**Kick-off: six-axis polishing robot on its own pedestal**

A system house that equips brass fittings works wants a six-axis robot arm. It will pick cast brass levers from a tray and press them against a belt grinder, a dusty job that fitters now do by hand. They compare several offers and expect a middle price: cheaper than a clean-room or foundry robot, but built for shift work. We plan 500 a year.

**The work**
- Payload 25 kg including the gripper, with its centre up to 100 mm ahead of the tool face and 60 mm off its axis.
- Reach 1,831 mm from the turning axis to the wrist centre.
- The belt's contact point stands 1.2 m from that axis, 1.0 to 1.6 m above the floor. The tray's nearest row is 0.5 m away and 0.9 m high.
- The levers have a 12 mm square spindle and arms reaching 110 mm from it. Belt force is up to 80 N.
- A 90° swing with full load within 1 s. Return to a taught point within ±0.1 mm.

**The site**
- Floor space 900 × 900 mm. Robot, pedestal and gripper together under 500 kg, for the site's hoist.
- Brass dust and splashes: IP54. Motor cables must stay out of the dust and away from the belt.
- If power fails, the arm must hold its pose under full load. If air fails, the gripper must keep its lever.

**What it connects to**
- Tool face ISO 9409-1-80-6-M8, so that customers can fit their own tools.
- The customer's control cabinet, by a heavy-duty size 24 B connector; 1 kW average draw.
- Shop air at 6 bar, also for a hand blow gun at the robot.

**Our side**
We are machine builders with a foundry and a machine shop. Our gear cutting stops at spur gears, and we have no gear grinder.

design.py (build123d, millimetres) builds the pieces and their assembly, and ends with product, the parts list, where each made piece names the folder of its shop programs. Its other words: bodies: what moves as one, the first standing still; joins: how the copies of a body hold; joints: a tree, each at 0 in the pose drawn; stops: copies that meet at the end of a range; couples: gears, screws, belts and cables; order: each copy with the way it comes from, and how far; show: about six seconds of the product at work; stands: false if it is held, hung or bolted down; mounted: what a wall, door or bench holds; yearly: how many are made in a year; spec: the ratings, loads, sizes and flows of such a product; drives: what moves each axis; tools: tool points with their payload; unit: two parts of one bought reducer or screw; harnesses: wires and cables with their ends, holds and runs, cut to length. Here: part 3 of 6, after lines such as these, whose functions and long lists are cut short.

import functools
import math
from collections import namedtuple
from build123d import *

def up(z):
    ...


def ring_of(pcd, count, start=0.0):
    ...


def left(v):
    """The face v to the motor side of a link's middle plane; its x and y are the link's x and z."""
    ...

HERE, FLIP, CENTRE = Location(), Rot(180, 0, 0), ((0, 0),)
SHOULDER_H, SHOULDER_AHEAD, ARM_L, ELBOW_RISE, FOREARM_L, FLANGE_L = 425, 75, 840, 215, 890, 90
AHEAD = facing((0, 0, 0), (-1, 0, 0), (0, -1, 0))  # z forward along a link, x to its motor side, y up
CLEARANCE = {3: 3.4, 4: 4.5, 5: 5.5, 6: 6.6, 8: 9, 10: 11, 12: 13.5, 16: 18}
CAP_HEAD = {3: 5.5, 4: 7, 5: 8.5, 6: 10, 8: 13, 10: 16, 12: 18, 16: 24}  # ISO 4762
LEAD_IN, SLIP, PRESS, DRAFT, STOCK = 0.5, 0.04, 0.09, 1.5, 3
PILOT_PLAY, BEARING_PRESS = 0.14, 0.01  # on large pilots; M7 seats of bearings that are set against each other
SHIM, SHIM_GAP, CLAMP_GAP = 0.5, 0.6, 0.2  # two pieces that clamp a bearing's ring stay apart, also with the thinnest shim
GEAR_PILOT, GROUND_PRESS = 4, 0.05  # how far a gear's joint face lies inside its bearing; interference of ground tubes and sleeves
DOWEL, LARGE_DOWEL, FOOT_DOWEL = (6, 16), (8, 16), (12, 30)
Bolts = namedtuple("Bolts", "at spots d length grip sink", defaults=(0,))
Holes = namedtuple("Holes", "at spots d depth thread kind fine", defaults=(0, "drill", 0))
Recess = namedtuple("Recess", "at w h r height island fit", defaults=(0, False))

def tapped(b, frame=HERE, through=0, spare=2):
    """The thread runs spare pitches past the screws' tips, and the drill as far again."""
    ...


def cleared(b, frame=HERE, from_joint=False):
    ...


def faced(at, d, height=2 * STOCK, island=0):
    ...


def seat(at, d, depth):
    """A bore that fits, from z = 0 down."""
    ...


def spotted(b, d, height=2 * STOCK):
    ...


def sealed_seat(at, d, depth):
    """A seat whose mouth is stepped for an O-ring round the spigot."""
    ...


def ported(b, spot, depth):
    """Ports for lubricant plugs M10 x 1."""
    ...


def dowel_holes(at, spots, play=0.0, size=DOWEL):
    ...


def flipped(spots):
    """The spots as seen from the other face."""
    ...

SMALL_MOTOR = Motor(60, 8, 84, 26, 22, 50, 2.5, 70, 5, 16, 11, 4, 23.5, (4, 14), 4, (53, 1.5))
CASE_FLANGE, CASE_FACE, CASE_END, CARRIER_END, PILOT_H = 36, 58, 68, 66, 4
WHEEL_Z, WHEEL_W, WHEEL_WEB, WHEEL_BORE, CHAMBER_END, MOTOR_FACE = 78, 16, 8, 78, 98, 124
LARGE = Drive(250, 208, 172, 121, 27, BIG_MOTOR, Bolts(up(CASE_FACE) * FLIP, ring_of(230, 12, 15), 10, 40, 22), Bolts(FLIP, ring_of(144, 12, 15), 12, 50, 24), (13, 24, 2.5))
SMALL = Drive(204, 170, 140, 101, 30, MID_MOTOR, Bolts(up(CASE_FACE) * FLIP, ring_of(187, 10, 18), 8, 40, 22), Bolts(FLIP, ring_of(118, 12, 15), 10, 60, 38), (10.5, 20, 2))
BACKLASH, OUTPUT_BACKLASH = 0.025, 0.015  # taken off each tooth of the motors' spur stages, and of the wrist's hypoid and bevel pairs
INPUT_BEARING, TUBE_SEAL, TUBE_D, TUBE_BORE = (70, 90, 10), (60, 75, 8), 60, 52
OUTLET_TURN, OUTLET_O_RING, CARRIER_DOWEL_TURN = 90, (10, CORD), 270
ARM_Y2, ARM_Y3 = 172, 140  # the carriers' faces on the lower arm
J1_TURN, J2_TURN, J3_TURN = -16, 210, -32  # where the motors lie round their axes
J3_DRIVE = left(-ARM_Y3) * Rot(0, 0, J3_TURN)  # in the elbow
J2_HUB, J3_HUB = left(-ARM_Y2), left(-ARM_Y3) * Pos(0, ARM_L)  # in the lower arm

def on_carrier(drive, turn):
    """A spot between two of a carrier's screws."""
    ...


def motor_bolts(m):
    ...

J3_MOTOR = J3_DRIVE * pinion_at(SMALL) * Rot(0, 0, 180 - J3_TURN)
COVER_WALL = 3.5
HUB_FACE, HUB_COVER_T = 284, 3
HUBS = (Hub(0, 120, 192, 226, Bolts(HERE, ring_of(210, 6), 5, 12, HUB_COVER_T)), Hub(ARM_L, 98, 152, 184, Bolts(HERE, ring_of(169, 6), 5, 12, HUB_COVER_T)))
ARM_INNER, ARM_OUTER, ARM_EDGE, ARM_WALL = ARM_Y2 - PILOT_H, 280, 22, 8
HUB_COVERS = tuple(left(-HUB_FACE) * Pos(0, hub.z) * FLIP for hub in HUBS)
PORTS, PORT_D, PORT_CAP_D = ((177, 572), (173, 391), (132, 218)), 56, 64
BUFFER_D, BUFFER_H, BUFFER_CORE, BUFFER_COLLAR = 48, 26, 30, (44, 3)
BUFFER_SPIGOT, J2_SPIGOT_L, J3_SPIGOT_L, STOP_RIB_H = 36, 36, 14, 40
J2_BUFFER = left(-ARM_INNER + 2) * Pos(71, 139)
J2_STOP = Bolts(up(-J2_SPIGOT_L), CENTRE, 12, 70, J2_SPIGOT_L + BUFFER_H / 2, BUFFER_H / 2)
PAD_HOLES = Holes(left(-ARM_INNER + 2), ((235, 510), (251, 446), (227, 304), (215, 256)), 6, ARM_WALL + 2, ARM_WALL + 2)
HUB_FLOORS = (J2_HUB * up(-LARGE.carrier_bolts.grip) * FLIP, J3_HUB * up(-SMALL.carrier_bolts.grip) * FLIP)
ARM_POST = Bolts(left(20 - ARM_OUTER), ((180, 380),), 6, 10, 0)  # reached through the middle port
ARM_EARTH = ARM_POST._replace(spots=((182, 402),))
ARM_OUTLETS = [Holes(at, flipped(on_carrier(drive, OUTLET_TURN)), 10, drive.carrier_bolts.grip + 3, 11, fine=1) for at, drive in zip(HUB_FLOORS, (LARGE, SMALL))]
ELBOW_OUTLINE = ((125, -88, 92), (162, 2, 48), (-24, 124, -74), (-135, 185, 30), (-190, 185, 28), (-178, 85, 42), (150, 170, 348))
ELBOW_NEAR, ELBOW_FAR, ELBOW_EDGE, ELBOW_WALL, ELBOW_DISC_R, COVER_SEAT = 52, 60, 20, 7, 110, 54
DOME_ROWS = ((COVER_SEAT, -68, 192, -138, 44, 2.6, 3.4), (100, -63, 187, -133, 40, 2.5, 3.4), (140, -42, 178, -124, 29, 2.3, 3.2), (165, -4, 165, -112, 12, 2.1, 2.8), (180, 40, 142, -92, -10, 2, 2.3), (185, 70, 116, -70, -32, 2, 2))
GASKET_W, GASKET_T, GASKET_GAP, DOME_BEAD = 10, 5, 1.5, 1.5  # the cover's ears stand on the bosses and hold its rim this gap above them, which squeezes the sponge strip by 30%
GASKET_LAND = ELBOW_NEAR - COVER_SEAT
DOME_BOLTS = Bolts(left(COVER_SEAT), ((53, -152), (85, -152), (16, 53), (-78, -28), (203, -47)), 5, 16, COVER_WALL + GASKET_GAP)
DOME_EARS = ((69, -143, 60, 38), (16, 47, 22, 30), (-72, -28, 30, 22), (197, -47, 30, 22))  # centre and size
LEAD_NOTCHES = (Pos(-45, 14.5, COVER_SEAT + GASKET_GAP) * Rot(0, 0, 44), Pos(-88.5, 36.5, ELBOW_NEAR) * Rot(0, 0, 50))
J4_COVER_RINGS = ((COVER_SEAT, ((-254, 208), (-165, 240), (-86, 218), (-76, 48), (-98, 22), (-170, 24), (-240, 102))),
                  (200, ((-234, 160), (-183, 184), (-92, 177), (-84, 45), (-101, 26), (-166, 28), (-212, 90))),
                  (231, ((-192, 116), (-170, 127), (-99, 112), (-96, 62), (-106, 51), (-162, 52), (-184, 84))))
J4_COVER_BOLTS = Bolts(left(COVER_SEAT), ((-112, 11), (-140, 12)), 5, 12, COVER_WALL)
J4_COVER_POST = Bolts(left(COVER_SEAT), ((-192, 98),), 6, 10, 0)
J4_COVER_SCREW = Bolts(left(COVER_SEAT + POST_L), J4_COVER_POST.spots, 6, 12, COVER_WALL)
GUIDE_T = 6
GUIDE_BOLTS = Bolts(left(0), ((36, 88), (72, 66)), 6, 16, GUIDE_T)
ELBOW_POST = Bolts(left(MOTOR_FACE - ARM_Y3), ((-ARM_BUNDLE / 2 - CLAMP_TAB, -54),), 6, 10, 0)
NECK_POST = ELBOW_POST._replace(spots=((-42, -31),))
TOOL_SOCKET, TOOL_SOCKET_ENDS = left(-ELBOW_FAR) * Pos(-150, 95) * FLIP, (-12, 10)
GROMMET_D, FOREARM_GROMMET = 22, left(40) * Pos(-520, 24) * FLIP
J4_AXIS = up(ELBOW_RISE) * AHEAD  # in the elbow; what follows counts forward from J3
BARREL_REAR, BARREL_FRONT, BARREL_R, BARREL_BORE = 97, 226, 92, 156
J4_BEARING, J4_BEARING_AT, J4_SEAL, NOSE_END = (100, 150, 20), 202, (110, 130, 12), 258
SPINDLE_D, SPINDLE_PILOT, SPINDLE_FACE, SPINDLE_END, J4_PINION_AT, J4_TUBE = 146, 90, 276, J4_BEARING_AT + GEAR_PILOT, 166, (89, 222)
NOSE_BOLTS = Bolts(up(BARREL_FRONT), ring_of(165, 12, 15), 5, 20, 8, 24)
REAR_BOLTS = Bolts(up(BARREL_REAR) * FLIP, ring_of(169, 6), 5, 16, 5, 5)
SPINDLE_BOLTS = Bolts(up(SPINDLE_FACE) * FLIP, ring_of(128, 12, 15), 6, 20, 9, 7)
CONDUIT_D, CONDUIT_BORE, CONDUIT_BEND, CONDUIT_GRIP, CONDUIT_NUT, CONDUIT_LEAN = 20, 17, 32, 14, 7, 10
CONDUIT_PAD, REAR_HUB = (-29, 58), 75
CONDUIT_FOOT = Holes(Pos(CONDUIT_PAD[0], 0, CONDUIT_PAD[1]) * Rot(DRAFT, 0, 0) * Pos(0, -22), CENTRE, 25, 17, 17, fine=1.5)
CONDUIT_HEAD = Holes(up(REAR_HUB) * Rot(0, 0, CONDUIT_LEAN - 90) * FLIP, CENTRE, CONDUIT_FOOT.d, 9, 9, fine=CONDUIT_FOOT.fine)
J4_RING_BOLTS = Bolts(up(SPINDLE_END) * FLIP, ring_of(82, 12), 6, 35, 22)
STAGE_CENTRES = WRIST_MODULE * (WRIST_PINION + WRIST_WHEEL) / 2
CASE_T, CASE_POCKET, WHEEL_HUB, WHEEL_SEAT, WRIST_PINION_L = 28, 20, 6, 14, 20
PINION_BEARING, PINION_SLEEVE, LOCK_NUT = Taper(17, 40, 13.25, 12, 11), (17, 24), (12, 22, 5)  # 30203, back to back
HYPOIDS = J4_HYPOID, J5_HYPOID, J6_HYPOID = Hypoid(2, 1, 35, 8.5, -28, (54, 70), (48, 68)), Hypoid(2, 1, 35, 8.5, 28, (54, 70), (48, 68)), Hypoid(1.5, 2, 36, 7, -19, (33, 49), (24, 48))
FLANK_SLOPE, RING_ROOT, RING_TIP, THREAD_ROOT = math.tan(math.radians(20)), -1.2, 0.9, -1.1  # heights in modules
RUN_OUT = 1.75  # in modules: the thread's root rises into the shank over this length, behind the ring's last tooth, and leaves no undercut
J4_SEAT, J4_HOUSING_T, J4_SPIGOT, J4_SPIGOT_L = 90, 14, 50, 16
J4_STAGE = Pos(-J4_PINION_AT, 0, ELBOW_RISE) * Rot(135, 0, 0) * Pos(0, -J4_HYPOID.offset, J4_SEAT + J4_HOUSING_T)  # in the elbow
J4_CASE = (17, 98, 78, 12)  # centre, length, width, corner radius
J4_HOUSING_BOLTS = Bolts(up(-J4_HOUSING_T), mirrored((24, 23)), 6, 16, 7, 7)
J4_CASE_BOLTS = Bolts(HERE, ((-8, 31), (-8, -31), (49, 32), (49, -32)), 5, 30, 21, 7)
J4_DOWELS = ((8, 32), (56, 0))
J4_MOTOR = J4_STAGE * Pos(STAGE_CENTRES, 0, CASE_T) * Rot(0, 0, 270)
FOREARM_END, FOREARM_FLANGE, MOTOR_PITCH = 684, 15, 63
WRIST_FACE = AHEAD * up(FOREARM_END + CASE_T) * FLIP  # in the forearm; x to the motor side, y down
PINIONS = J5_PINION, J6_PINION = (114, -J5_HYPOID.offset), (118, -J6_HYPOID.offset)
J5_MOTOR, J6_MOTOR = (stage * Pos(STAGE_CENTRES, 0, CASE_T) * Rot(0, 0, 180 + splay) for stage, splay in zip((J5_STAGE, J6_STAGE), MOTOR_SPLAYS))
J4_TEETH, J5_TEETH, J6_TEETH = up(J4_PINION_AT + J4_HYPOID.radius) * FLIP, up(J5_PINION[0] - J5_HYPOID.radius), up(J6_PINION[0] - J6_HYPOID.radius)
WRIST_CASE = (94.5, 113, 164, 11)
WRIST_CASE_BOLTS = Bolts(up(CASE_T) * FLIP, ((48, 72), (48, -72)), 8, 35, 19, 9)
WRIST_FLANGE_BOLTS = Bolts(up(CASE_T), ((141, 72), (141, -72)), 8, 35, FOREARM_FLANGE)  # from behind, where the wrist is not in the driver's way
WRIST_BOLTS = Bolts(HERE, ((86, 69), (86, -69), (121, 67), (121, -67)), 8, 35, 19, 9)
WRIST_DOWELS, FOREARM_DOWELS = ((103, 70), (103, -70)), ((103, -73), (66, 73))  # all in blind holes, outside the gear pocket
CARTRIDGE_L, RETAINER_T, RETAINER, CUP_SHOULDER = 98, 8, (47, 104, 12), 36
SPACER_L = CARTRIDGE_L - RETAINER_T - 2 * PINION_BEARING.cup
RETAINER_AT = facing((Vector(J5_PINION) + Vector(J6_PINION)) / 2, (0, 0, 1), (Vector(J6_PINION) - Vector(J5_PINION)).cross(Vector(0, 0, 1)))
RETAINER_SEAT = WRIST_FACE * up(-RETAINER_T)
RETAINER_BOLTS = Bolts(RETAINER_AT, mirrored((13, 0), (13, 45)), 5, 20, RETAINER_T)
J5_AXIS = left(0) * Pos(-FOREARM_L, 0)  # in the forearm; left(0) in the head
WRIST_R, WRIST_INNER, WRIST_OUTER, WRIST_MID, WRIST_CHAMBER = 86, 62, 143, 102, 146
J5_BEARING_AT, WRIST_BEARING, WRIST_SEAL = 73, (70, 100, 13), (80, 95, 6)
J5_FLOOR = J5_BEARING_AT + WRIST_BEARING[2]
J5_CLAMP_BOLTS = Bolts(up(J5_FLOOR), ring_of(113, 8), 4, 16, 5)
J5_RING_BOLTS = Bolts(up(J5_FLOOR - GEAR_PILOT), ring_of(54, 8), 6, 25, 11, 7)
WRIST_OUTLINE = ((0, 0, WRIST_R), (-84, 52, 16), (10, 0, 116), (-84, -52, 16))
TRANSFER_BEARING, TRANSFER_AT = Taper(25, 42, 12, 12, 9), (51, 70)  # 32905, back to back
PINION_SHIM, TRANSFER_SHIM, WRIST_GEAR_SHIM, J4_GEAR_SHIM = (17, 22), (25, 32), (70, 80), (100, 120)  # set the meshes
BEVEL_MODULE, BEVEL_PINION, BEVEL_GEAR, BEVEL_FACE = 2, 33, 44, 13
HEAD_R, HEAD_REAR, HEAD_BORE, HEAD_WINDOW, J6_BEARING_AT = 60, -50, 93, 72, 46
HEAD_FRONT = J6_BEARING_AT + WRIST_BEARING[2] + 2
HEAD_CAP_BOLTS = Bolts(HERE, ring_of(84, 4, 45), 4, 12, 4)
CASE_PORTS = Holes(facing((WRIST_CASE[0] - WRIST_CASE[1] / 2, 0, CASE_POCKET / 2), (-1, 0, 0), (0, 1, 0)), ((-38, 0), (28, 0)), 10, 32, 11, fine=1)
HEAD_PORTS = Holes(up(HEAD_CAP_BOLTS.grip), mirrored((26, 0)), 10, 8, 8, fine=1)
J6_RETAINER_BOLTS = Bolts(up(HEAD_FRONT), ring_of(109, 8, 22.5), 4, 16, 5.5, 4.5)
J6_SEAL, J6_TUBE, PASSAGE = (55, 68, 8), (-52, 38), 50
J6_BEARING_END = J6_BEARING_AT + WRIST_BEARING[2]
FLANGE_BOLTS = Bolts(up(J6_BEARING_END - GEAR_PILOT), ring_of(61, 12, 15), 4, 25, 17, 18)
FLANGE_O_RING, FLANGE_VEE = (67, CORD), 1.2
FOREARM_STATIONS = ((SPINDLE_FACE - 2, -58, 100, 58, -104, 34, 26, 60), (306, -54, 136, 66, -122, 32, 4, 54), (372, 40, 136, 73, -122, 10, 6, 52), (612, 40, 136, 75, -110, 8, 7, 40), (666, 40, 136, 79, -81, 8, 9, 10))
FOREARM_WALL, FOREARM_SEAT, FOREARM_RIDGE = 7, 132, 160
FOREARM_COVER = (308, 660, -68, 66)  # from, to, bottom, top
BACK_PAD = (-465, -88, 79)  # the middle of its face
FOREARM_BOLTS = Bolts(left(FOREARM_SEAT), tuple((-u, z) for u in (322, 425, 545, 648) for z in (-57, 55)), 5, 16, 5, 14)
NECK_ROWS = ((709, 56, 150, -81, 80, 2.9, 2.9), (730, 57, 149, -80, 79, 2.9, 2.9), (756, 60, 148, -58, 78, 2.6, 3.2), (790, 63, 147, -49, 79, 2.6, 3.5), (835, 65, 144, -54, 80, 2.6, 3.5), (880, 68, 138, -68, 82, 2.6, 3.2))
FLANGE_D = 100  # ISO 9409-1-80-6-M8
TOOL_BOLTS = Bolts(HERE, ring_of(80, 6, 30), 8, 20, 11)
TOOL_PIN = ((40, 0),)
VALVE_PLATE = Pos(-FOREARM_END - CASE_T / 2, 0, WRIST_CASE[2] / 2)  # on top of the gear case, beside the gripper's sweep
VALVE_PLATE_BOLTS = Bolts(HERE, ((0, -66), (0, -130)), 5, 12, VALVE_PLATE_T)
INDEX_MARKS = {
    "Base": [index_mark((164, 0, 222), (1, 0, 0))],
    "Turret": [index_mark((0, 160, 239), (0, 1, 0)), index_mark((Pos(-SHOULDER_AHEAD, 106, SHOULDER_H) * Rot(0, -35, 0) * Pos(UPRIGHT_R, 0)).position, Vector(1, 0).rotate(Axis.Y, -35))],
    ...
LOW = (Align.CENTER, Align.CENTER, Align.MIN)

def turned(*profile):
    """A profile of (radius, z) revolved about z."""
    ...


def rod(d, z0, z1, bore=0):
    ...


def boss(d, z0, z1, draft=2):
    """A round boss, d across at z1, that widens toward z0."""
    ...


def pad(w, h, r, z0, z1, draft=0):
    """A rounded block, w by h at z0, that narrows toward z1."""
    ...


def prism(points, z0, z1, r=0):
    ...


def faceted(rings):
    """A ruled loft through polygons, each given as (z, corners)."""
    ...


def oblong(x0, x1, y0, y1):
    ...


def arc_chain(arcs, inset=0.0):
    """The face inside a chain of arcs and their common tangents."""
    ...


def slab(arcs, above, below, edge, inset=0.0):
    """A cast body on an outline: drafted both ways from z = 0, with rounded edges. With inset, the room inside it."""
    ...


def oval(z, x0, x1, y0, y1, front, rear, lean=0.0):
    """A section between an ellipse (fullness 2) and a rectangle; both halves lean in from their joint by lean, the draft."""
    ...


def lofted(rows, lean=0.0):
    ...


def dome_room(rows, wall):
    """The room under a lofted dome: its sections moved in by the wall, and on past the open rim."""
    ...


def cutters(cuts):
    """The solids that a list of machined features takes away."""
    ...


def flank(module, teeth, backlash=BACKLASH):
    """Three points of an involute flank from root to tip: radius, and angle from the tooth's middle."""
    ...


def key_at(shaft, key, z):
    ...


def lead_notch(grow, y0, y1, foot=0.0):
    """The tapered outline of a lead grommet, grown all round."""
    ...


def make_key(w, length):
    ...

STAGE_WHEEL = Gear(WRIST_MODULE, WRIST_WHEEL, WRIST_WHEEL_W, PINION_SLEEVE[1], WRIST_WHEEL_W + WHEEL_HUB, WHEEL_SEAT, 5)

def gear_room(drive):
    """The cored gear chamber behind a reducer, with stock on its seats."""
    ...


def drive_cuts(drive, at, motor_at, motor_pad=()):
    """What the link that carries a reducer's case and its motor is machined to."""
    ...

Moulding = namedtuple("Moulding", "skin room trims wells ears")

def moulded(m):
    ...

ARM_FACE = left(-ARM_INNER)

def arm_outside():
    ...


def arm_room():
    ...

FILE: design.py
ARM_CUTS = [*[cut for at, drive, floor, hub in zip((J2_HUB, J3_HUB), (LARGE, SMALL), HUB_FLOORS, HUBS) for cut in (
                *faced(at * up(PILOT_H), 200), *seat(at * up(PILOT_H), drive.carrier, PILOT_H), *faced(at * up(-drive.carrier_bolts.grip - 4), 96, drive.carrier_bolts.grip + 4),
                *faced(floor, hub.window - 3, 4), *cleared(drive.carrier_bolts, at), *dowel_holes(at, on_carrier(drive, CARRIER_DOWEL_TURN), SLIP, LARGE_DOWEL))],
            *[cut for at, hub in zip(HUB_COVERS, HUBS) for cut in faced(at, hub.cover + 18, STOCK) + tapped(hub.bolts, at)],
            *[cut for x, z in PORTS for cut in seat(ARM_FACE * Pos(x, z), PORT_D, ARM_WALL + 1)],
            *faced(J2_BUFFER, 50, 2), *seat(J2_BUFFER, BUFFER_SPIGOT, J2_SPIGOT_L), *tapped(J2_STOP, J2_BUFFER), PAD_HOLES, *spotted(ARM_POST, 16, 2), *spotted(ARM_EARTH, 16, 2)]
ARM_JIG_CUTS = tapped(ARM_POST) + tapped(ARM_EARTH) + ARM_OUTLETS + INDEX_MARKS["Lower arm"]


def make_lower_arm():
    with BuildPart() as arm:
        add(arm_outside())
        add(arm_room(), mode=Mode.SUBTRACT)
        add(cutters(ARM_CUTS + ARM_JIG_CUTS), mode=Mode.SUBTRACT)
    return arm.part


BUFFER = (BUFFER_CORE, BUFFER_D, BUFFER_H - BUFFER_COLLAR[1])


def buffer_core(spigot_l):
    """It sits on its collar, 0.3 off the seat's floor."""
    (collar, t), spigot, core = BUFFER_COLLAR, (BUFFER_SPIGOT - SLIP) / 2, (BUFFER_CORE - SLIP) / 2
    bore, well, foot = CLEARANCE[J2_STOP.d] / 2, (CAP_HEAD[J2_STOP.d] + 1) / 2, 0.3 - spigot_l
    return (bore, foot), (spigot, foot, LEAD_IN), (spigot, 0), (collar / 2, 0), (collar / 2, t), (core, t), (core, BUFFER_H, 1), (well, BUFFER_H), (well, BUFFER_H - J2_STOP.sink), (bore, BUFFER_H - J2_STOP.sink)


def make_hub_cover(hub):
    with BuildPart() as cover:
        Cylinder(hub.cover / 2, HUB_COVER_T, align=LOW)
        add(cutters(cleared(hub.bolts)), mode=Mode.SUBTRACT)
    return cover.part


# ================================================================ elbow
# J3's buffer stands on the ear of a steel ring, which the reducer's ten case screws clamp.
STOP_RING_T, STOP_EAR, STOP_EAR_R = 20, ring_of(300, 1, 191 - J3_TURN)[0], 30
STOP_RING_AT = J3_DRIVE * up(CASE_FLANGE - STOP_RING_T)
STOP_RING_BOLTS = SMALL.case_bolts._replace(length=SMALL.case_bolts.length + STOP_RING_T, grip=SMALL.case_bolts.grip + STOP_RING_T)
J3_BUFFER = Pos(*STOP_EAR) * FLIP
J3_STOP = J2_STOP._replace(at=up(-J3_SPIGOT_L), length=50, grip=J3_SPIGOT_L + BUFFER_H / 2)
J3_INLET = Bolts(left(-1.5), ((-2, 72),), 10, 8, 0)
J4_OIL_LEVEL = Bolts(left(2 - BARREL_R) * FLIP, ((-130, -ELBOW_RISE),), 10, 8, 0)
J4_OIL_PLUGS = Bolts(up(BARREL_REAR - 10) * FLIP, ring_of(136, 2, 90 + CONDUIT_LEAN), 10, 8, 0)  # filler and drain, in the rear cover
J4_SEAT_AT = J4_STAGE * up(-J4_HOUSING_T)
ELBOW_FIXINGS = Holes(left(-ELBOW_FAR) * FLIP, tuple((156, 15 + 22 * k) for k in range(4)), 6, ELBOW_WALL, ELBOW_WALL)
ELBOW_WINDOW = ((98, -48, 76), (0, -4, 37), (-8, -50, 50))


def dome_rim(z0, grow0, z1, grow1):
    """A slice on the outline of the elbow cover's rim, grown all round."""
    _, x0, x1, y0, y1, *fullness = DOME_ROWS[0]
    return Solid.make_loft([oval(COVER_SEAT + z, x0 - grow, x1 + grow, y0 - grow, y1 + grow, *fullness) for z, grow in ((z0, grow0), (z1, grow1))])


def elbow_outside():
    with BuildPart() as elbow:
        add(left(0) * slab(ELBOW_OUTLINE, ELBOW_NEAR, ELBOW_FAR, ELBOW_EDGE))
        add(left(0) * boss(2 * ELBOW_DISC_R - 6, 0, CASE_FACE - ARM_Y3 - STOCK))
        add(J4_AXIS * turned((0, BARREL_REAR - 9), (BARREL_R - 5, BARREL_REAR - 5), (BARREL_R, BARREL_REAR + 5), (BARREL_R, 170), (BARREL_R - 2, BARREL_FRONT + 4), (0, BARREL_FRONT + 9)))
        add(J4_AXIS * faceted([(z, ((30, -grow - 77), (48 + grow, -grow - 76), (107 + 1.5 * grow, -19), (60, -8))) for z, grow in ((120, -14), (131, 4), (200, 4), (212, -14))]))  # seat of the J4 drive
        add([left(0) * Pos(x, z) * boss(18, 0, COVER_SEAT + 2) for x, z in DOME_BOLTS.spots + J4_COVER_BOLTS.spots + J4_COVER_POST.spots])
        add(J3_MOTOR * boss(58, -40, -64, 5))
        add(left(0) * dome_rim(GASKET_LAND - ELBOW_EDGE, 3.4, GASKET_LAND, 2.6))  # land for the cover's gasket
        add(left(0) * Pos(CONDUIT_PAD[0], CONDUIT_PAD[1] - 16) * pad(44, 32, 5, 0, 44, DRAFT))
    return elbow.part


def elbow_room():
    with BuildPart() as room:
        add(left(0) * slab(ELBOW_OUTLINE, ELBOW_NEAR, ELBOW_FAR, ELBOW_EDGE, ELBOW_WALL))
        add(J3_DRIVE * turned((0, 50), (104, 50), (104, 88), (90, 96), (90, MOTOR_FACE + 2, 6), (0, MOTOR_FACE + 2)), mode=Mode.SUBTRACT)  # round the gear chamber
        add(J3_MOTOR * pad(112, 112, 14, -50, STOCK), mode=Mode.SUBTRACT)
        add(J4_AXIS * rod(2 * BARREL_R + 6, 60, 260), mode=Mode.SUBTRACT)
        add([left(0) * Pos(x, z) * rod(22, 34, 60) for x, z in DOME_BOLTS.spots + J4_COVER_BOLTS.spots + J4_COVER_POST.spots], mode=Mode.SUBTRACT)
        extrude(left(30) * arc_chain(ELBOW_WINDOW), amount=30, dir=(0, -1, 0))
        add(J3_DRIVE * gear_room(SMALL))
    return room.part


def barrel_room():
    with BuildPart() as room:
        add(J4_AXIS * turned((0, 70), (BARREL_BORE / 2 - STOCK, 70), (BARREL_BORE / 2 - STOCK, 106), (BARREL_BORE / 2, 109), (BARREL_BORE / 2, 195, 3), (66, 195), (66, 250), (0, 250)))
        add(J4_SEAT_AT * prism(oblong(-34, 34, -60, 4), -16.5, 0), mode=Mode.SUBTRACT)  # keeps the pinion housing's screws out of the oil
    return room.part


ELBOW_CUTS = [*faced(J3_DRIVE * up(CASE_FACE) * FLIP, 2 * ELBOW_DISC_R + 4, STOCK), *drive_cuts(SMALL, J3_DRIVE, J3_MOTOR),
              *ported(J3_INLET, 2, 42), *ported(J4_OIL_LEVEL, 3, 13),
              *[cut for b in (DOME_BOLTS, J4_COVER_BOLTS, J4_COVER_POST, ELBOW_POST) for cut in spotted(b, 20, 3) + tapped(b)], *spotted(NECK_POST, 16, 3), *tapped(GUIDE_BOLTS),
              Holes(TOOL_SOCKET, CENTRE, 16, ELBOW_WALL, ELBOW_WALL, fine=1.5),
              *faced(J4_AXIS * up(BARREL_FRONT), 196, 6), *sealed_seat(J4_AXIS * up(BARREL_FRONT), J4_BEARING[1] + 2 * SLIP, BARREL_FRONT - J4_BEARING_AT), *faced(J4_AXIS * up(194), 138, 8), *tapped(NOSE_BOLTS, J4_AXIS),
              *faced(J4_AXIS * REAR_BOLTS.at, 180, 7), *sealed_seat(J4_AXIS * REAR_BOLTS.at, BARREL_BORE, 8), *tapped(REAR_BOLTS, J4_AXIS)]

J4_SEAT_CUTS = [Recess(J4_SEAT_AT * Pos(J4_CASE[0], 0), J4_CASE[1] + 24, J4_CASE[2] + 6, 11, 8), *sealed_seat(J4_SEAT_AT, J4_SPIGOT, 34), *tapped(J4_HOUSING_BOLTS, J4_STAGE, spare=1.6)]
ELBOW_JIG_CUTS = tapped(NECK_POST)


def make_elbow_housing():
    with BuildPart() as elbow:
        add(elbow_outside())
        add([elbow_room(), barrel_room()], mode=Mode.SUBTRACT)
        add(cutters([*ELBOW_CUTS, *J4_SEAT_CUTS, *ELBOW_JIG_CUTS, ELBOW_FIXINGS, CONDUIT_FOOT]), mode=Mode.SUBTRACT)
    return elbow.part


STOP_RING_CUTS = [Holes(FLIP, STOP_RING_BOLTS.spots, CLEARANCE[STOP_RING_BOLTS.d], STOP_RING_T), *seat(J3_BUFFER, BUFFER_SPIGOT, J3_SPIGOT_L),
                  Holes(J3_BUFFER * J3_STOP.at, CENTRE, CLEARANCE[J3_STOP.d], STOP_RING_T - J3_SPIGOT_L)]


def stop_ring_blank():
    with BuildPart() as ring:
        extrude(arc_chain(((0, 0, SMALL.flange / 2), (*STOP_EAR, STOP_EAR_R))), STOP_RING_T, dir=(0, 0, 1))
        Hole(SMALL.body / 2 + 0.2)
    return ring.part


def make_j3_stop_ring():
    with BuildPart() as ring:
        add(stop_ring_blank())
        add(cutters(STOP_RING_CUTS + INDEX_MARKS["J3 stop ring"]), mode=Mode.SUBTRACT)
    return ring.part


def in_cover(b):
    """A row of screws on the elbow's side, in the frame of the covers, whose z points away from it."""
    return b._replace(at=left(0).inverse() * b.at)


def cable_notch(at):
    """It squeezes its grommet by 0.3 all round."""
    return at * lead_notch(-0.3, -8, 8, -1)


def elbow_moulding():
    with BuildPart() as skin:
        add([lofted(DOME_ROWS), dome_rim(0, DOME_BEAD, 12, 0.9)])  # with a bead round the rim
        add([Pos(x, y) * pad(w, h, 9, COVER_SEAT, COVER_SEAT + DOME_BOLTS.grip, 3) for x, y, w, h in DOME_EARS])
    return Moulding(skin.part, dome_room(DOME_ROWS, COVER_WALL), [dome_rim(-1, DOME_BEAD + 1.2, GASKET_GAP, DOME_BEAD + 1), cable_notch(LEAD_NOTCHES[0])], None, in_cover(DOME_BOLTS))


def make_elbow_gasket():
    with BuildPart() as gasket:  # at its free thickness
        add(dome_rim(GASKET_LAND, DOME_BEAD, GASKET_LAND + GASKET_T, DOME_BEAD))
        add(dome_rim(-GASKET_T, DOME_BEAD - GASKET_W, GASKET_T, DOME_BEAD - GASKET_W), mode=Mode.SUBTRACT)
    return gasket.part


def make_elbow_cover():
    return moulded(elbow_moulding())


def j4_moulding():
    inset = lambda corners, by: [tuple(e @ 0)[:2] for e in Wire.make_polygon(corners).offset_2d(-by, Kind.INTERSECTION).order_edges()]
    with BuildPart() as skin:
        add(faceted(J4_COVER_RINGS))
        add(Pos(-126, 15) * pad(50, 26, 8, COVER_SEAT, COVER_SEAT + COVER_WALL, 3))
    room = faceted([(z - drop, inset(corners, by)) for (z, corners), drop, by in zip(J4_COVER_RINGS, (1, 1.2, COVER_WALL), (COVER_WALL, 3.3, 2.2))])
    barrel = left(0).inverse() * J4_AXIS * turned((0, 60), (BARREL_R + 2, 60), (BARREL_R + 2, BARREL_FRONT + 6), (74, 266), (0, 266))
    return Moulding(skin.part, room, [barrel, cable_notch(LEAD_NOTCHES[1])], in_cover(J4_COVER_SCREW), in_cover(J4_COVER_BOLTS))


def make_j4_cover():
    return moulded(j4_moulding())


def make_cable_guide():
    with BuildPart() as guide:
        with BuildSketch() as outline:
            Polygon((34, 54), (208, 54), (209, 92), (186, 124), (140, 133), (86, 113), (30, 121), (16, 71), align=None)
            fillet(outline.vertices().filter_by_position(Axis.X, 80, 220).filter_by_position(Axis.Y, 80, 140), 40)
            with BuildSketch(mode=Mode.SUBTRACT) as window:
                Polygon((100, 80), (199, 78), (180, 113), (136, 121), align=None)
                fillet(window.vertices(), 7)
            with Locations((150, 66)):
                SlotOverall(92, 7, mode=Mode.SUBTRACT)
        extrude(amount=GUIDE_T)
        add(cutters(cleared(in_cover(GUIDE_BOLTS))), mode=Mode.SUBTRACT)
    return guide.part


# ================================================================ turned pieces of J4 to J6
def machined(profile, cuts):
    """A turned piece with its drilled and milled features."""
    with BuildPart() as part:
        add(turned(*profile))
        add(cutters(cuts), mode=Mode.SUBTRACT)
    return part.part


def seal_cone(seal, z):
    """The lead-in of a seal track that begins at z."""
    return (seal[0] / 2 - 2.3, z), (seal[0] / 2, z + 4.5)


J4_BEARING_END = J4_BEARING_AT + J4_BEARING[2]
NOSE_RING = ((63.5, J4_BEARING_END + SHIM), ((J4_BEARING[1] - PILOT_PLAY) / 2, J4_BEARING_END + SHIM, 0.4), ((J4_BEARING[1] - PILOT_PLAY) / 2, BARREL_FRONT), (BARREL_R - 2, BARREL_FRONT), (BARREL_R - 2, BARREL_FRONT + 6), (72, NOSE_END),
             (J4_SEAL[1] / 2, NOSE_END, 1), (J4_SEAL[1] / 2, NOSE_END - J4_SEAL[2]), (63.5, NOSE_END - J4_SEAL[2]))
CONDUIT_CORE, HUB_WALL = (CONDUIT_HEAD.d - CONDUIT_HEAD.fine) / 2, REAR_HUB + CONDUIT_HEAD.depth
REAR_COVER = ((CONDUIT_CORE, REAR_HUB), (38, REAR_HUB, 3), (38, BARREL_REAR - 10), (BARREL_R - 1, BARREL_REAR - 10, 1), (BARREL_R - 1, BARREL_REAR), ((BARREL_BORE - PILOT_PLAY) / 2, BARREL_REAR),
              ((BARREL_BORE - PILOT_PLAY) / 2, BARREL_REAR + 4, LEAD_IN), (TUBE_SEAL[1] / 2, BARREL_REAR + 4, LEAD_IN), (TUBE_SEAL[1] / 2, BARREL_REAR - 4), (TUBE_D / 2 + 1, BARREL_REAR - 4), (TUBE_D / 2 + 1, HUB_WALL), (CONDUIT_CORE, HUB_WALL))
REAR_COVER_CUTS = [*cleared(REAR_BOLTS), Holes(J4_OIL_PLUGS.at, J4_OIL_PLUGS.spots, J4_OIL_PLUGS.d, 14, 14, fine=1), CONDUIT_HEAD]
SPINDLE = ((TUBE_D / 2, SPINDLE_END, LEAD_IN), (J4_BEARING[0] / 2, SPINDLE_END, LEAD_IN), (J4_BEARING[0] / 2, J4_BEARING_END), *seal_cone(J4_SEAL, J4_BEARING_END), (J4_SEAL[0] / 2, NOSE_END + 2),
           (SPINDLE_D / 2, NOSE_END + 2, 1), (SPINDLE_D / 2, SPINDLE_FACE), ((SPINDLE_PILOT - SLIP) / 2, SPINDLE_FACE), ((SPINDLE_PILOT - SLIP) / 2, SPINDLE_FACE + 4, LEAD_IN), (40, SPINDLE_FACE + 4), (40, 240), (TUBE_BORE / 2, 226),
           (TUBE_BORE / 2, J4_TUBE[1]), (TUBE_D / 2, J4_TUBE[1]))
SPINDLE_CUTS = cleared(SPINDLE_BOLTS) + tapped(J4_RING_BOLTS)
J5_CLAMP = ((44, J5_FLOOR), (63, J5_FLOOR), (63, J5_FLOOR + J5_CLAMP_BOLTS.grip, LEAD_IN), (44, J5_FLOOR + J5_CLAMP_BOLTS.grip, LEAD_IN))
HEAD_CAP_PROFILE = ((0, -4), ((HEAD_WINDOW - SLIP) / 2, -4, LEAD_IN), ((HEAD_WINDOW - SLIP) / 2, 0), (46.5, 0), (46.5, HEAD_CAP_BOLTS.grip, 1), (0, HEAD_CAP_BOLTS.grip))
J6_RETAINER = ((44, HEAD_FRONT - 2 + SHIM), ((WRIST_BEARING[1] - SLIP) / 2, HEAD_FRONT - 2 + SHIM, 0.3), ((WRIST_BEARING[1] - SLIP) / 2, HEAD_FRONT), (HEAD_R, HEAD_FRONT), (HEAD_R, HEAD_FRONT + 10, LEAD_IN),
               (WRIST_SEAL[1] / 2, HEAD_FRONT + 10, LEAD_IN), (WRIST_SEAL[1] / 2, HEAD_FRONT + 4), (44, HEAD_FRONT + 4))
TOOL_FLANGE = ((PASSAGE / 2, J6_BEARING_END - GEAR_PILOT), (WRIST_BEARING[0] / 2, J6_BEARING_END - GEAR_PILOT, FLANGE_VEE), (WRIST_BEARING[0] / 2, J6_BEARING_END), *seal_cone(WRIST_SEAL, J6_BEARING_END), (WRIST_SEAL[0] / 2, HEAD_FRONT + 11),
               (FLANGE_D / 2, HEAD_FRONT + 11, LEAD_IN), (FLANGE_D / 2, FLANGE_L, 1), (PASSAGE / 2, FLANGE_L, LEAD_IN))
TOOL_FLANGE_CUTS = [*cleared(FLANGE_BOLTS), *tapped(TOOL_BOLTS, up(FLANGE_L)), *dowel_holes(up(FLANGE_L), TOOL_PIN, size=LARGE_DOWEL)]
BEARING_SPACER = ((17, 0), (19.9, 0, 0.3), (19.9, SPACER_L, 0.3), (17, SPACER_L))
SLEEVE_SEAT, SLEEVE_BORE = HEAD_R + 0.5, WRIST_BEARING[0] - GROUND_PRESS
SEAL_SLEEVE = ((SLEEVE_BORE / 2, SLEEVE_SEAT, LEAD_IN), (WRIST_SEAL[0] / 2, SLEEVE_SEAT, 0.3), (WRIST_SEAL[0] / 2, J5_BEARING_AT - 4.5), (WRIST_SEAL[0] / 2 - 2.3, J5_BEARING_AT), (SLEEVE_BORE / 2, J5_BEARING_AT))


def liner(d, bore, z0, z1, pressed):
    """A cable tube with a seal track at z0, and larger by its press fit over the last stretch before z1."""
    return (bore / 2, z0, LEAD_IN), (d / 2 - 1.4, z0), (d / 2, z0 + 2.5), (d / 2, z1 - pressed), ((d + PRESS) / 2, z1 - pressed), ((d + PRESS) / 2, z1, 0.8), (bore / 2, z1)


J4_PRESSED, J6_PRESSED = 16, 12
J4_LINER, J6_LINER = liner(TUBE_D, TUBE_BORE, *J4_TUBE, J4_PRESSED), liner(J6_SEAL[0], PASSAGE, *J6_TUBE, J6_PRESSED)


def make_nose_ring():
    return machined(NOSE_RING, cleared(NOSE_BOLTS) + INDEX_MARKS["J4 nose ring"])


def make_rear_cover():
    return machined(REAR_COVER, REAR_COVER_CUTS)


def make_spindle():
    return machined(SPINDLE, SPINDLE_CUTS + INDEX_MARKS["J4 spindle"])


def make_j5_clamp_ring():
    return machined(J5_CLAMP, cleared(J5_CLAMP_BOLTS))


def make_head_cap():
    return machined(HEAD_CAP_PROFILE, [*cleared(HEAD_CAP_BOLTS), HEAD_PORTS])


def make_j6_retainer():
    return machined(J6_RETAINER, cleared(J6_RETAINER_BOLTS) + INDEX_MARKS["J6 retainer"])


def make_tool_flange():
    return machined(TOOL_FLANGE, TOOL_FLANGE_CUTS + INDEX_MARKS["Tool flange"])


# ================================================================ wrist gearing
WHEEL_KEY, WHEEL_KEY_AT = (STAGE_WHEEL.key, 10), key_at(WHEEL_SEAT, STAGE_WHEEL.key, 6.5)
SPLINE, TRANSFER_END = (6, 21, 25, 5), 107  # ISO 14: count, minor and major diameter, width
SPLINE_FOOT = TRANSFER_AT[1] + TRANSFER_BEARING.width + SHIM


def thread_frame(h, stage, teeth):
    """Where a pinion's thread stands in its stage to mesh with a ring as that is turned."""
    ring = Plane(stage.inverse() * teeth)
    toward, ring_turn = math.atan2(-ring.z_dir.Y, -ring.z_dir.X), math.atan2(-ring.y_dir.Z, ring.x_dir.Z)
    return up(ring.origin.Z) * Rot(0, 0, math.degrees(toward + ring_turn * h.teeth / h.starts) % 360)


def hypoid_head(h):
    """A pinion's threaded head; z counts from the ring's axis, where a thread would stand on +x."""
    pitch, depth = math.pi * h.module, THREAD_ROOT * h.module
    gap = Face(Wire.make_polygon([(h.radius + out, 0, pitch / 2 + side * (pitch / 4 + OUTPUT_BACKLASH / 2 + out * FLANK_SLOPE)) for out, side in ((depth, -1), (-depth, -1), (-depth, 1), (depth, 1))]))
    turn = Solid.sweep(gap, Wire([Edge.make_helix(pitch * h.starts, pitch * h.starts, h.radius, lefthand=h.offset < 0)]), is_frenet=True)
    with BuildPart() as head:
        add(Rot(0, 0, 90) * rod(2 * (h.radius + h.module), *h.thread))
        for k in range(math.floor(h.thread[0] / pitch) - h.starts, math.ceil(h.thread[1] / pitch)):
            add(up(k * pitch) * turn, mode=Mode.SUBTRACT)
    return head.part


def make_hypoid_pinion(h, at, shoulder):
    """A hypoid pinion on its shaft, with the thread at at and the collar ahead of its front bearing."""
    journal, collar, nut, heel = PINION_BEARING.bore / 2, PINION_SHIM[1] / 2, STAGE_WHEEL.length, at.position.Z + h.thread[1]
    neck = ((collar, -shoulder - 4), (9.5, -shoulder - 5.5), (9.5, heel + 4)) if heel < -shoulder - 10 else ((collar, heel + 3),)
    with BuildPart() as shaft:
        add(turned((0, nut + 5.5), (LOCK_NUT[0] / 2, nut + 5.5, 0.5), (LOCK_NUT[0] / 2, nut - 0.5), (WHEEL_SEAT / 2, nut - 0.5), (WHEEL_SEAT / 2, -0.5), (journal, -0.5, 0.4), (journal, -shoulder - SHIM), (collar, -shoulder - SHIM),
                   *neck, (h.radius + RING_ROOT * h.module, heel - RUN_OUT * h.module), (0, heel - RUN_OUT * h.module)))
        add(at * hypoid_head(h))
        add(WHEEL_KEY_AT * make_key(*WHEEL_KEY), mode=Mode.SUBTRACT)
    return shaft.part


def ring_flanks(h, r, z):
    """The angles of a ring tooth's two flanks at radius r and height z: what the thread leaves standing as the two roll together."""
    lead, rolling, depth, sides = h.module * h.starts / 2, h.module * h.teeth / 2, h.radius - z, []
    for y in (k * h.radius / 200 for k in range(-200, 201)):
        turn, out = math.asin((abs(h.offset) + y) / r), math.hypot(y, depth) - h.radius
        if out < 1.5 * h.module:
            middle, half = r * math.cos(turn) + rolling * turn - lead * math.atan2(y, depth), math.pi * h.module / 4 + OUTPUT_BACKLASH / 2 - out * FLANK_SLOPE
            sides += [middle - half, middle + half]
    return [side / math.copysign(rolling, h.offset) for side in (max(sides), min(sides) + math.pi * h.module)]


def hypoid_ring(h, at, blank, holes):
    """A ring gear: its turned blank, and its spiral teeth on the pitch plane at."""
    radii, sections = [h.face[0] + k * (h.face[1] - h.face[0]) / 4 for k in range(5)], []
    for z in (h.module * (RING_ROOT + k * (RING_TIP - RING_ROOT) / 3) for k in range(4)):
        drive, coast = zip(*[[Vector(r * math.cos(a), r * math.sin(a), z) for a in ring_flanks(h, r, z)] for r in radii])
        sections.append(Wire([Edge.make_spline(list(drive)), Edge.make_line(drive[-1], coast[-1]), Edge.make_spline(list(coast[::-1])), Edge.make_line(coast[0], drive[0])]))
    tooth = Solid.make_loft(sections)
    with BuildPart() as ring:
        add(turned(*blank))
        add(holes, mode=Mode.SUBTRACT)
        add([at * Rot(0, 0, 360 * k / h.teeth) * tooth for k in range(h.teeth)])
    return ring.part


def tooth_land(h, at):
    """The outer and inner corner of the face that a ring's teeth stand on."""
    z = (at * up(RING_ROOT * h.module)).position.Z
    return (h.face[1] + 0.5, z), (h.face[0] - 1.5, z)


def make_j4_ring_gear():
    hub, end, land = J4_BEARING_AT - SHIM, SPINDLE_END - SHIM_GAP, tooth_land(J4_HYPOID, J4_TEETH)
    blank = ((30.5, end), (50, end, 0.4), (50, hub), (58, hub), (58, 193), (land[0][0], 192, 1), *land, (50, 184), (30.5, 184))
    return hypoid_ring(J4_HYPOID, J4_TEETH, blank, cutters(cleared(J4_RING_BOLTS)))


def make_j5_ring_gear():
    hub, end, land = J5_FLOOR + SHIM, J5_FLOOR - GEAR_PILOT + SHIM_GAP, tooth_land(J5_HYPOID, J5_TEETH)
    blank = ((19.5, end), (35, end, 0.4), (35, hub), (40, hub), (40, 92), (50, 92), (52, 96), (land[0][0], 96, 1), *land, (51, 100), (19.5, 100))
    return hypoid_ring(J5_HYPOID, J5_TEETH, blank, cutters(cleared(J5_RING_BOLTS)))


def splined(z0, z1):
    count, minor, major, width = SPLINE
    with BuildPart() as shaft:
        with BuildSketch(Plane.XY.offset(z0)):
            with PolarLocations(major / 2, count):
                Rectangle(major - minor + 2, width)
            Circle(major / 2, mode=Mode.INTERSECT)
            Circle(minor / 2)
        extrude(amount=z1 - z0)
    return shaft.part


def make_j6_ring_gear():
    top, land = TRANSFER_END + SHIM_GAP, tooth_land(J6_HYPOID, J6_TEETH)
    blank = ((0, SPLINE_FOOT), (16, SPLINE_FOOT), (16, SPLINE_FOOT + 1), (18.5, SPLINE_FOOT + 2), (18.5, 101), (land[0][0], 101, 1), *land, (30, top), (0, top))
    return hypoid_ring(J6_HYPOID, J6_TEETH, blank, splined(SPLINE_FOOT, top))


def bevel_teeth(teeth, mate, hub):
    """A straight bevel gear with its apex at the origin; hub is the rest of its profile, from behind the teeth to the front."""
    angle, cone = math.atan2(teeth, mate), BEVEL_MODULE * math.hypot(teeth, mate) / 2
    back, near = cone * math.tan(angle), 1 - BEVEL_FACE / cone
    spot = lambda h, f=1: (f * (cone * math.sin(angle) + h * math.cos(angle)), f * (cone * math.cos(angle) - h * math.sin(angle)))
    virtual = teeth / math.cos(angle)
    side = [(r * math.cos(math.pi / virtual - a) - back, r * math.sin(math.pi / virtual - a)) for r, a in flank(BEVEL_MODULE, virtual, OUTPUT_BACKLASH)]
    side.append((side[-1][0] + 1, side[-1][1] + 0.5))
    toe, heel = ([(spot(h, f)[0], f * s * w, spot(h, f)[1]) for s in (1, -1) for h, w in side[::s]] for f in (near - 0.02, 1.02))
    gap = Solid(Shell([Face(Wire.make_polygon(corners)) for corners in (toe, heel, *[(toe[k - 1], toe[k], heel[k], heel[k - 1]) for k in range(len(toe))])]))
    with BuildPart() as gear:
        add(turned(spot(-4, near), spot(BEVEL_MODULE, near), spot(BEVEL_MODULE), spot(-4), *hub, (hub[-1][0], spot(-4, near)[1])))
        with PolarLocations(0, teeth):
            add(gap, mode=Mode.SUBTRACT)
    return gear.part


def make_bevel_pinion():
    r = TRANSFER_BEARING.bore / 2
    with BuildPart() as pinion:
        add(bevel_teeth(BEVEL_PINION, BEVEL_GEAR, ((16, 49), (16, TRANSFER_AT[0] - SHIM), (r, TRANSFER_AT[0] - SHIM), (r, SPLINE_FOOT - 2), (0, SPLINE_FOOT - 2))))
        add(splined(SPLINE_FOOT - 2, TRANSFER_END))
        add(rod(8, TRANSFER_END - 20, TRANSFER_END), mode=Mode.SUBTRACT)
    return pinion.part


def make_bevel_gear():
    r, end = WRIST_BEARING[0] / 2, J6_BEARING_END - GEAR_PILOT - SHIM_GAP
    with BuildPart() as gear:
        add(bevel_teeth(BEVEL_GEAR, BEVEL_PINION, ((40, 38), (40, J6_BEARING_AT - SHIM), (r, J6_BEARING_AT - SHIM), (r, end, FLANGE_VEE), (PASSAGE / 2, end), (PASSAGE / 2, J6_TUBE[1]), (J6_SEAL[0] / 2, J6_TUBE[1]))))
        add(cutters(tapped(FLANGE_BOLTS)), mode=Mode.SUBTRACT)
    return gear.part


def motor_seat(at):
    """A small motor's seat on a gear case."""
    m, wall = SMALL_MOTOR, CASE_T - CASE_POCKET
    return [*seat(at, m.pilot, 3), *faced(at * up(-wall - 1), 28, wall - 2), Holes(at, motor_bolts(m).spots, m.screw, 12, 10)]


def block_outline(size):
    with BuildSketch() as outline:
        with Locations((size[0], 0)):
            RectangleRounded(*size[1:])
    return outline.sketch


J4_HOUSING_END = up(-J4_HOUSING_T - J4_SPIGOT_L) * FLIP
J4_HOUSING_CUTS = [*seat(HERE, PINION_BEARING.outside - BEARING_PRESS, PINION_BEARING.width), Holes(up(-PINION_BEARING.width), CENTRE, 34, 5, 0, "flat"), *cleared(J4_HOUSING_BOLTS), Holes(HERE, J4_CASE_BOLTS.spots, J4_CASE_BOLTS.d, J4_HOUSING_T + 5, J4_HOUSING_T + 2),
                   *dowel_holes(HERE, J4_DOWELS), Recess(up(-J4_HOUSING_T) * FLIP, 170, 170, 85, J4_SPIGOT_L, J4_SPIGOT - 2 * SLIP, True), *seat(J4_HOUSING_END, PINION_BEARING.outside - BEARING_PRESS, PINION_BEARING.width)]
J4_CASE_CUTS = [*motor_seat(J4_STAGE.inverse() * J4_MOTOR), *cleared(J4_CASE_BOLTS), *faced(up(CASE_POCKET) * FLIP, 45.4, CASE_POCKET), *faced(Pos(STAGE_CENTRES, 0, CASE_POCKET) * FLIP, 31, CASE_POCKET),
                *dowel_holes(FLIP, flipped(J4_DOWELS), SLIP)]
WRIST_CASE_CUTS = [*[cut for at in (J5_MOTOR, J6_MOTOR) for cut in motor_seat(WRIST_FACE.inverse() * at)], *cleared(WRIST_BOLTS), *tapped(WRIST_FLANGE_BOLTS), *dowel_holes(up(CASE_T), FOREARM_DOWELS, SLIP),
                   Recess(Pos(104, -5, CASE_POCKET) * FLIP, 76, 104, 14, CASE_POCKET), *cleared(WRIST_CASE_BOLTS), *dowel_holes(FLIP, WRIST_DOWELS, SLIP), *tapped(VALVE_PLATE_BOLTS, WRIST_FACE.inverse() * VALVE_PLATE)]


def make_j4_pinion_housing():
    with BuildPart() as housing:
        extrude(block_outline(J4_CASE), -J4_HOUSING_T - J4_SPIGOT_L)
        add(cutters(J4_HOUSING_CUTS), mode=Mode.SUBTRACT)
    return housing.part


def make_j4_gear_case():
    with BuildPart() as case:
        extrude(block_outline(J4_CASE), CASE_T)
        add(cutters(J4_CASE_CUTS), mode=Mode.SUBTRACT)
    return case.part


def make_wrist_gear_case():
    with BuildPart() as case:
        extrude(block_outline(WRIST_CASE), CASE_T)
        add(cutters([*WRIST_CASE_CUTS, CASE_PORTS]), mode=Mode.SUBTRACT)
    return case.part


def make_bearing_retainer():
    with BuildPart() as plate:
        with BuildSketch():
            with Locations(RETAINER_AT):
                RectangleRounded(*RETAINER)
            with Locations(*PINIONS):
                Circle(CUP_SHOULDER / 2, mode=Mode.SUBTRACT)
        extrude(amount=RETAINER_T)
        add(cutters(cleared(RETAINER_BOLTS)), mode=Mode.SUBTRACT)
    return plate.part


# ================================================================ forearm
def forearm_ring(u, v0, v1, top, bottom, inner, outer, belly):
    lean = lambda z: abs(z) * math.tan(math.radians(DRAFT))
    return u, ((v1, 0), (v1 - lean(top), top - outer), (v1 - lean(top) - 2 * outer, top), (v0 + lean(top) + inner, top), (v0 + lean(top), top - inner), (v0, 0),
               (v0 + lean(bottom), bottom + 1.6 * inner), (v0 + lean(bottom) + 1.6 * inner, bottom), (v1 - 2 - belly, bottom), (v1 - 2, bottom + belly))


def forearm_outside():
    with BuildPart() as forearm:
        add(AHEAD * faceted([forearm_ring(*station) for station in FOREARM_STATIONS]))
        add(AHEAD * turned((0, SPINDLE_FACE - 2), (SPINDLE_D / 2, SPINDLE_FACE - 2), (SPINDLE_D / 2, 298), (56, 316), (0, 322)))  # root
        add(Pos(*BACK_PAD[:2]) * pad(136, 70, 8, 70, BACK_PAD[2], 20))  # pad on the back
        for way in (1, -1):  # front flange
            add(Pos(-FOREARM_END + 9, -WRIST_CASE[0]) * pad(28, WRIST_CASE[1] + 3, 2, 0, way * WRIST_CASE[2] / 2, 1.2))
    return forearm.part


FOREARM_WINDOW = left(FOREARM_SEAT) * Pos(-485, -1)


def forearm_room():
    w = FOREARM_WALL
    stations = [(min(u, 658), v0 + slant * w, FOREARM_SEAT - 11, top - w, bottom + w, inner - 3, 2, max(belly - 13, 2)) for (u, v0, _, top, bottom, inner, _, belly), slant in zip(FOREARM_STATIONS[1:], (2, 1.6, 1, 1))]
    with BuildPart() as room:
        add(AHEAD * faceted([forearm_ring(*station) for station in stations]))
        add([AHEAD * rod(70, 255, FOREARM_STATIONS[1][0] + 1), FOREARM_WINDOW * pad(304, 94, 14, -20, 10), AHEAD * Pos(84.5, 0) * pad(72, 129, 5, 655, 700)])
    return room.part

FOREARM_CUTS = [Recess(left(FOREARM_SEAT) * Pos(FOREARM_FLANGE + 194 - FOREARM_END, -1), 388, 220, 26, 22), *tapped(FOREARM_BOLTS, through=14),
                *faced(AHEAD * SPINDLE_BOLTS.at * Pos(15, 15), 250, 9), *seat(AHEAD * SPINDLE_BOLTS.at, SPINDLE_PILOT, 5), *tapped(SPINDLE_BOLTS, AHEAD),
                Recess(AHEAD * Pos(WRIST_CASE[0], 0, FOREARM_END), 170, 220, 35, 6), *tapped(WRIST_CASE_BOLTS, WRIST_FACE), *cleared(WRIST_FLANGE_BOLTS, WRIST_FACE, True), *dowel_holes(WRIST_FACE * up(CASE_T) * FLIP, flipped(FOREARM_DOWELS))]
FOREARM_POST = Bolts(left(50), ((-450, -24),), 6, 10, 0)
FOREARM_TIE = Pos(-565, -80, 74.6) * Rot(0, 0.5, 0) * Rot(0, 0, 110)
FOREARM_MOUNTS = Holes(left(38) * FLIP, ((-390, 38), (-390, -36), (-600, 38), (-600, -36)), 6, 15, 15)  # for the user's equipment
FOREARM_CUTS += [*spotted(FOREARM_POST, 16, 3), *tapped(FOREARM_POST, through=10), Holes(FOREARM_GROMMET * FLIP * up(12), CENTRE, GROMMET_D, 12)]


def make_forearm():
    with BuildPart() as forearm:
        add(forearm_outside())
        add(forearm_room(), mode=Mode.SUBTRACT)
        add(cutters([*FOREARM_CUTS, FOREARM_MOUNTS]), mode=Mode.SUBTRACT)
    return forearm.part


def forearm_cover_outside():
    u0, u1, z0, z1 = FOREARM_COVER
    with BuildPart() as cover:
        add(faceted([(FOREARM_SEAT - 2, oblong(-u1, -u0, z0, z1)), (FOREARM_SEAT + 7, oblong(0.5 - u1, -u0 - 0.5, z0 + 0.5, z1 - 0.5))]))
        add(faceted([(FOREARM_SEAT + 7, oblong(0.5 - u1, -u0 - 26, z0 + 0.5, z1 - 0.5)), (FOREARM_RIDGE, oblong(12 - u1, -u0 - 85, -4, 8))]))
    return cover.part


def forearm_cover_room():
    u0, u1, *_ = FOREARM_COVER
    return faceted([(FOREARM_SEAT - 3, oblong(14 - u1, -u0 - 42, -47, 45)), (FOREARM_SEAT + 9, oblong(15 - u1, -u0 - 46, -45, 44)), (FOREARM_RIDGE - 5, oblong(18 - u1, -u0 - 86, -3, 7))])


FOREARM_COVER_CUTS = [Recess(Pos(-484, 0, FOREARM_SEAT) * FLIP, 420, 200, 35, 2), *cleared(in_cover(FOREARM_BOLTS))]


def make_forearm_cover():
    with BuildPart() as cover:
        add(forearm_cover_outside())
        add(forearm_cover_room(), mode=Mode.SUBTRACT)
        add(cutters(FOREARM_COVER_CUTS), mode=Mode.SUBTRACT)
    return cover.part


# ================================================================ wrist
def wrist_outside():
    with BuildPart() as wrist:
        add(AHEAD * lofted(NECK_ROWS, math.tan(math.radians(2))))
        with BuildPart():
            add(J5_AXIS * up(WRIST_MID) * slab(WRIST_OUTLINE, 60, WRIST_MID - WRIST_INNER, 12))
            split(bisect_by=Plane(J5_AXIS * up(WRIST_OUTER + STOCK)), keep=Keep.BOTTOM)
        add(J5_AXIS * boss(130, WRIST_INNER + 1, WRIST_INNER - 7, 10))
        add(left(0) * Pos(-770, 14) * pad(62, 84, 20, 52, 87, 8), mode=Mode.SUBTRACT)  # lightening pocket
    return wrist.part


def wrist_room():
    return J5_AXIS * turned((0, 52), (38, 52), (40, J5_FLOOR + STOCK), (WRIST_CHAMBER / 2 - 4, J5_FLOOR + STOCK, 3), (WRIST_CHAMBER / 2 - 2, 150), (0, 150))


CARTRIDGE_MOUTH = RETAINER_SEAT * up(-SHIM_GAP)
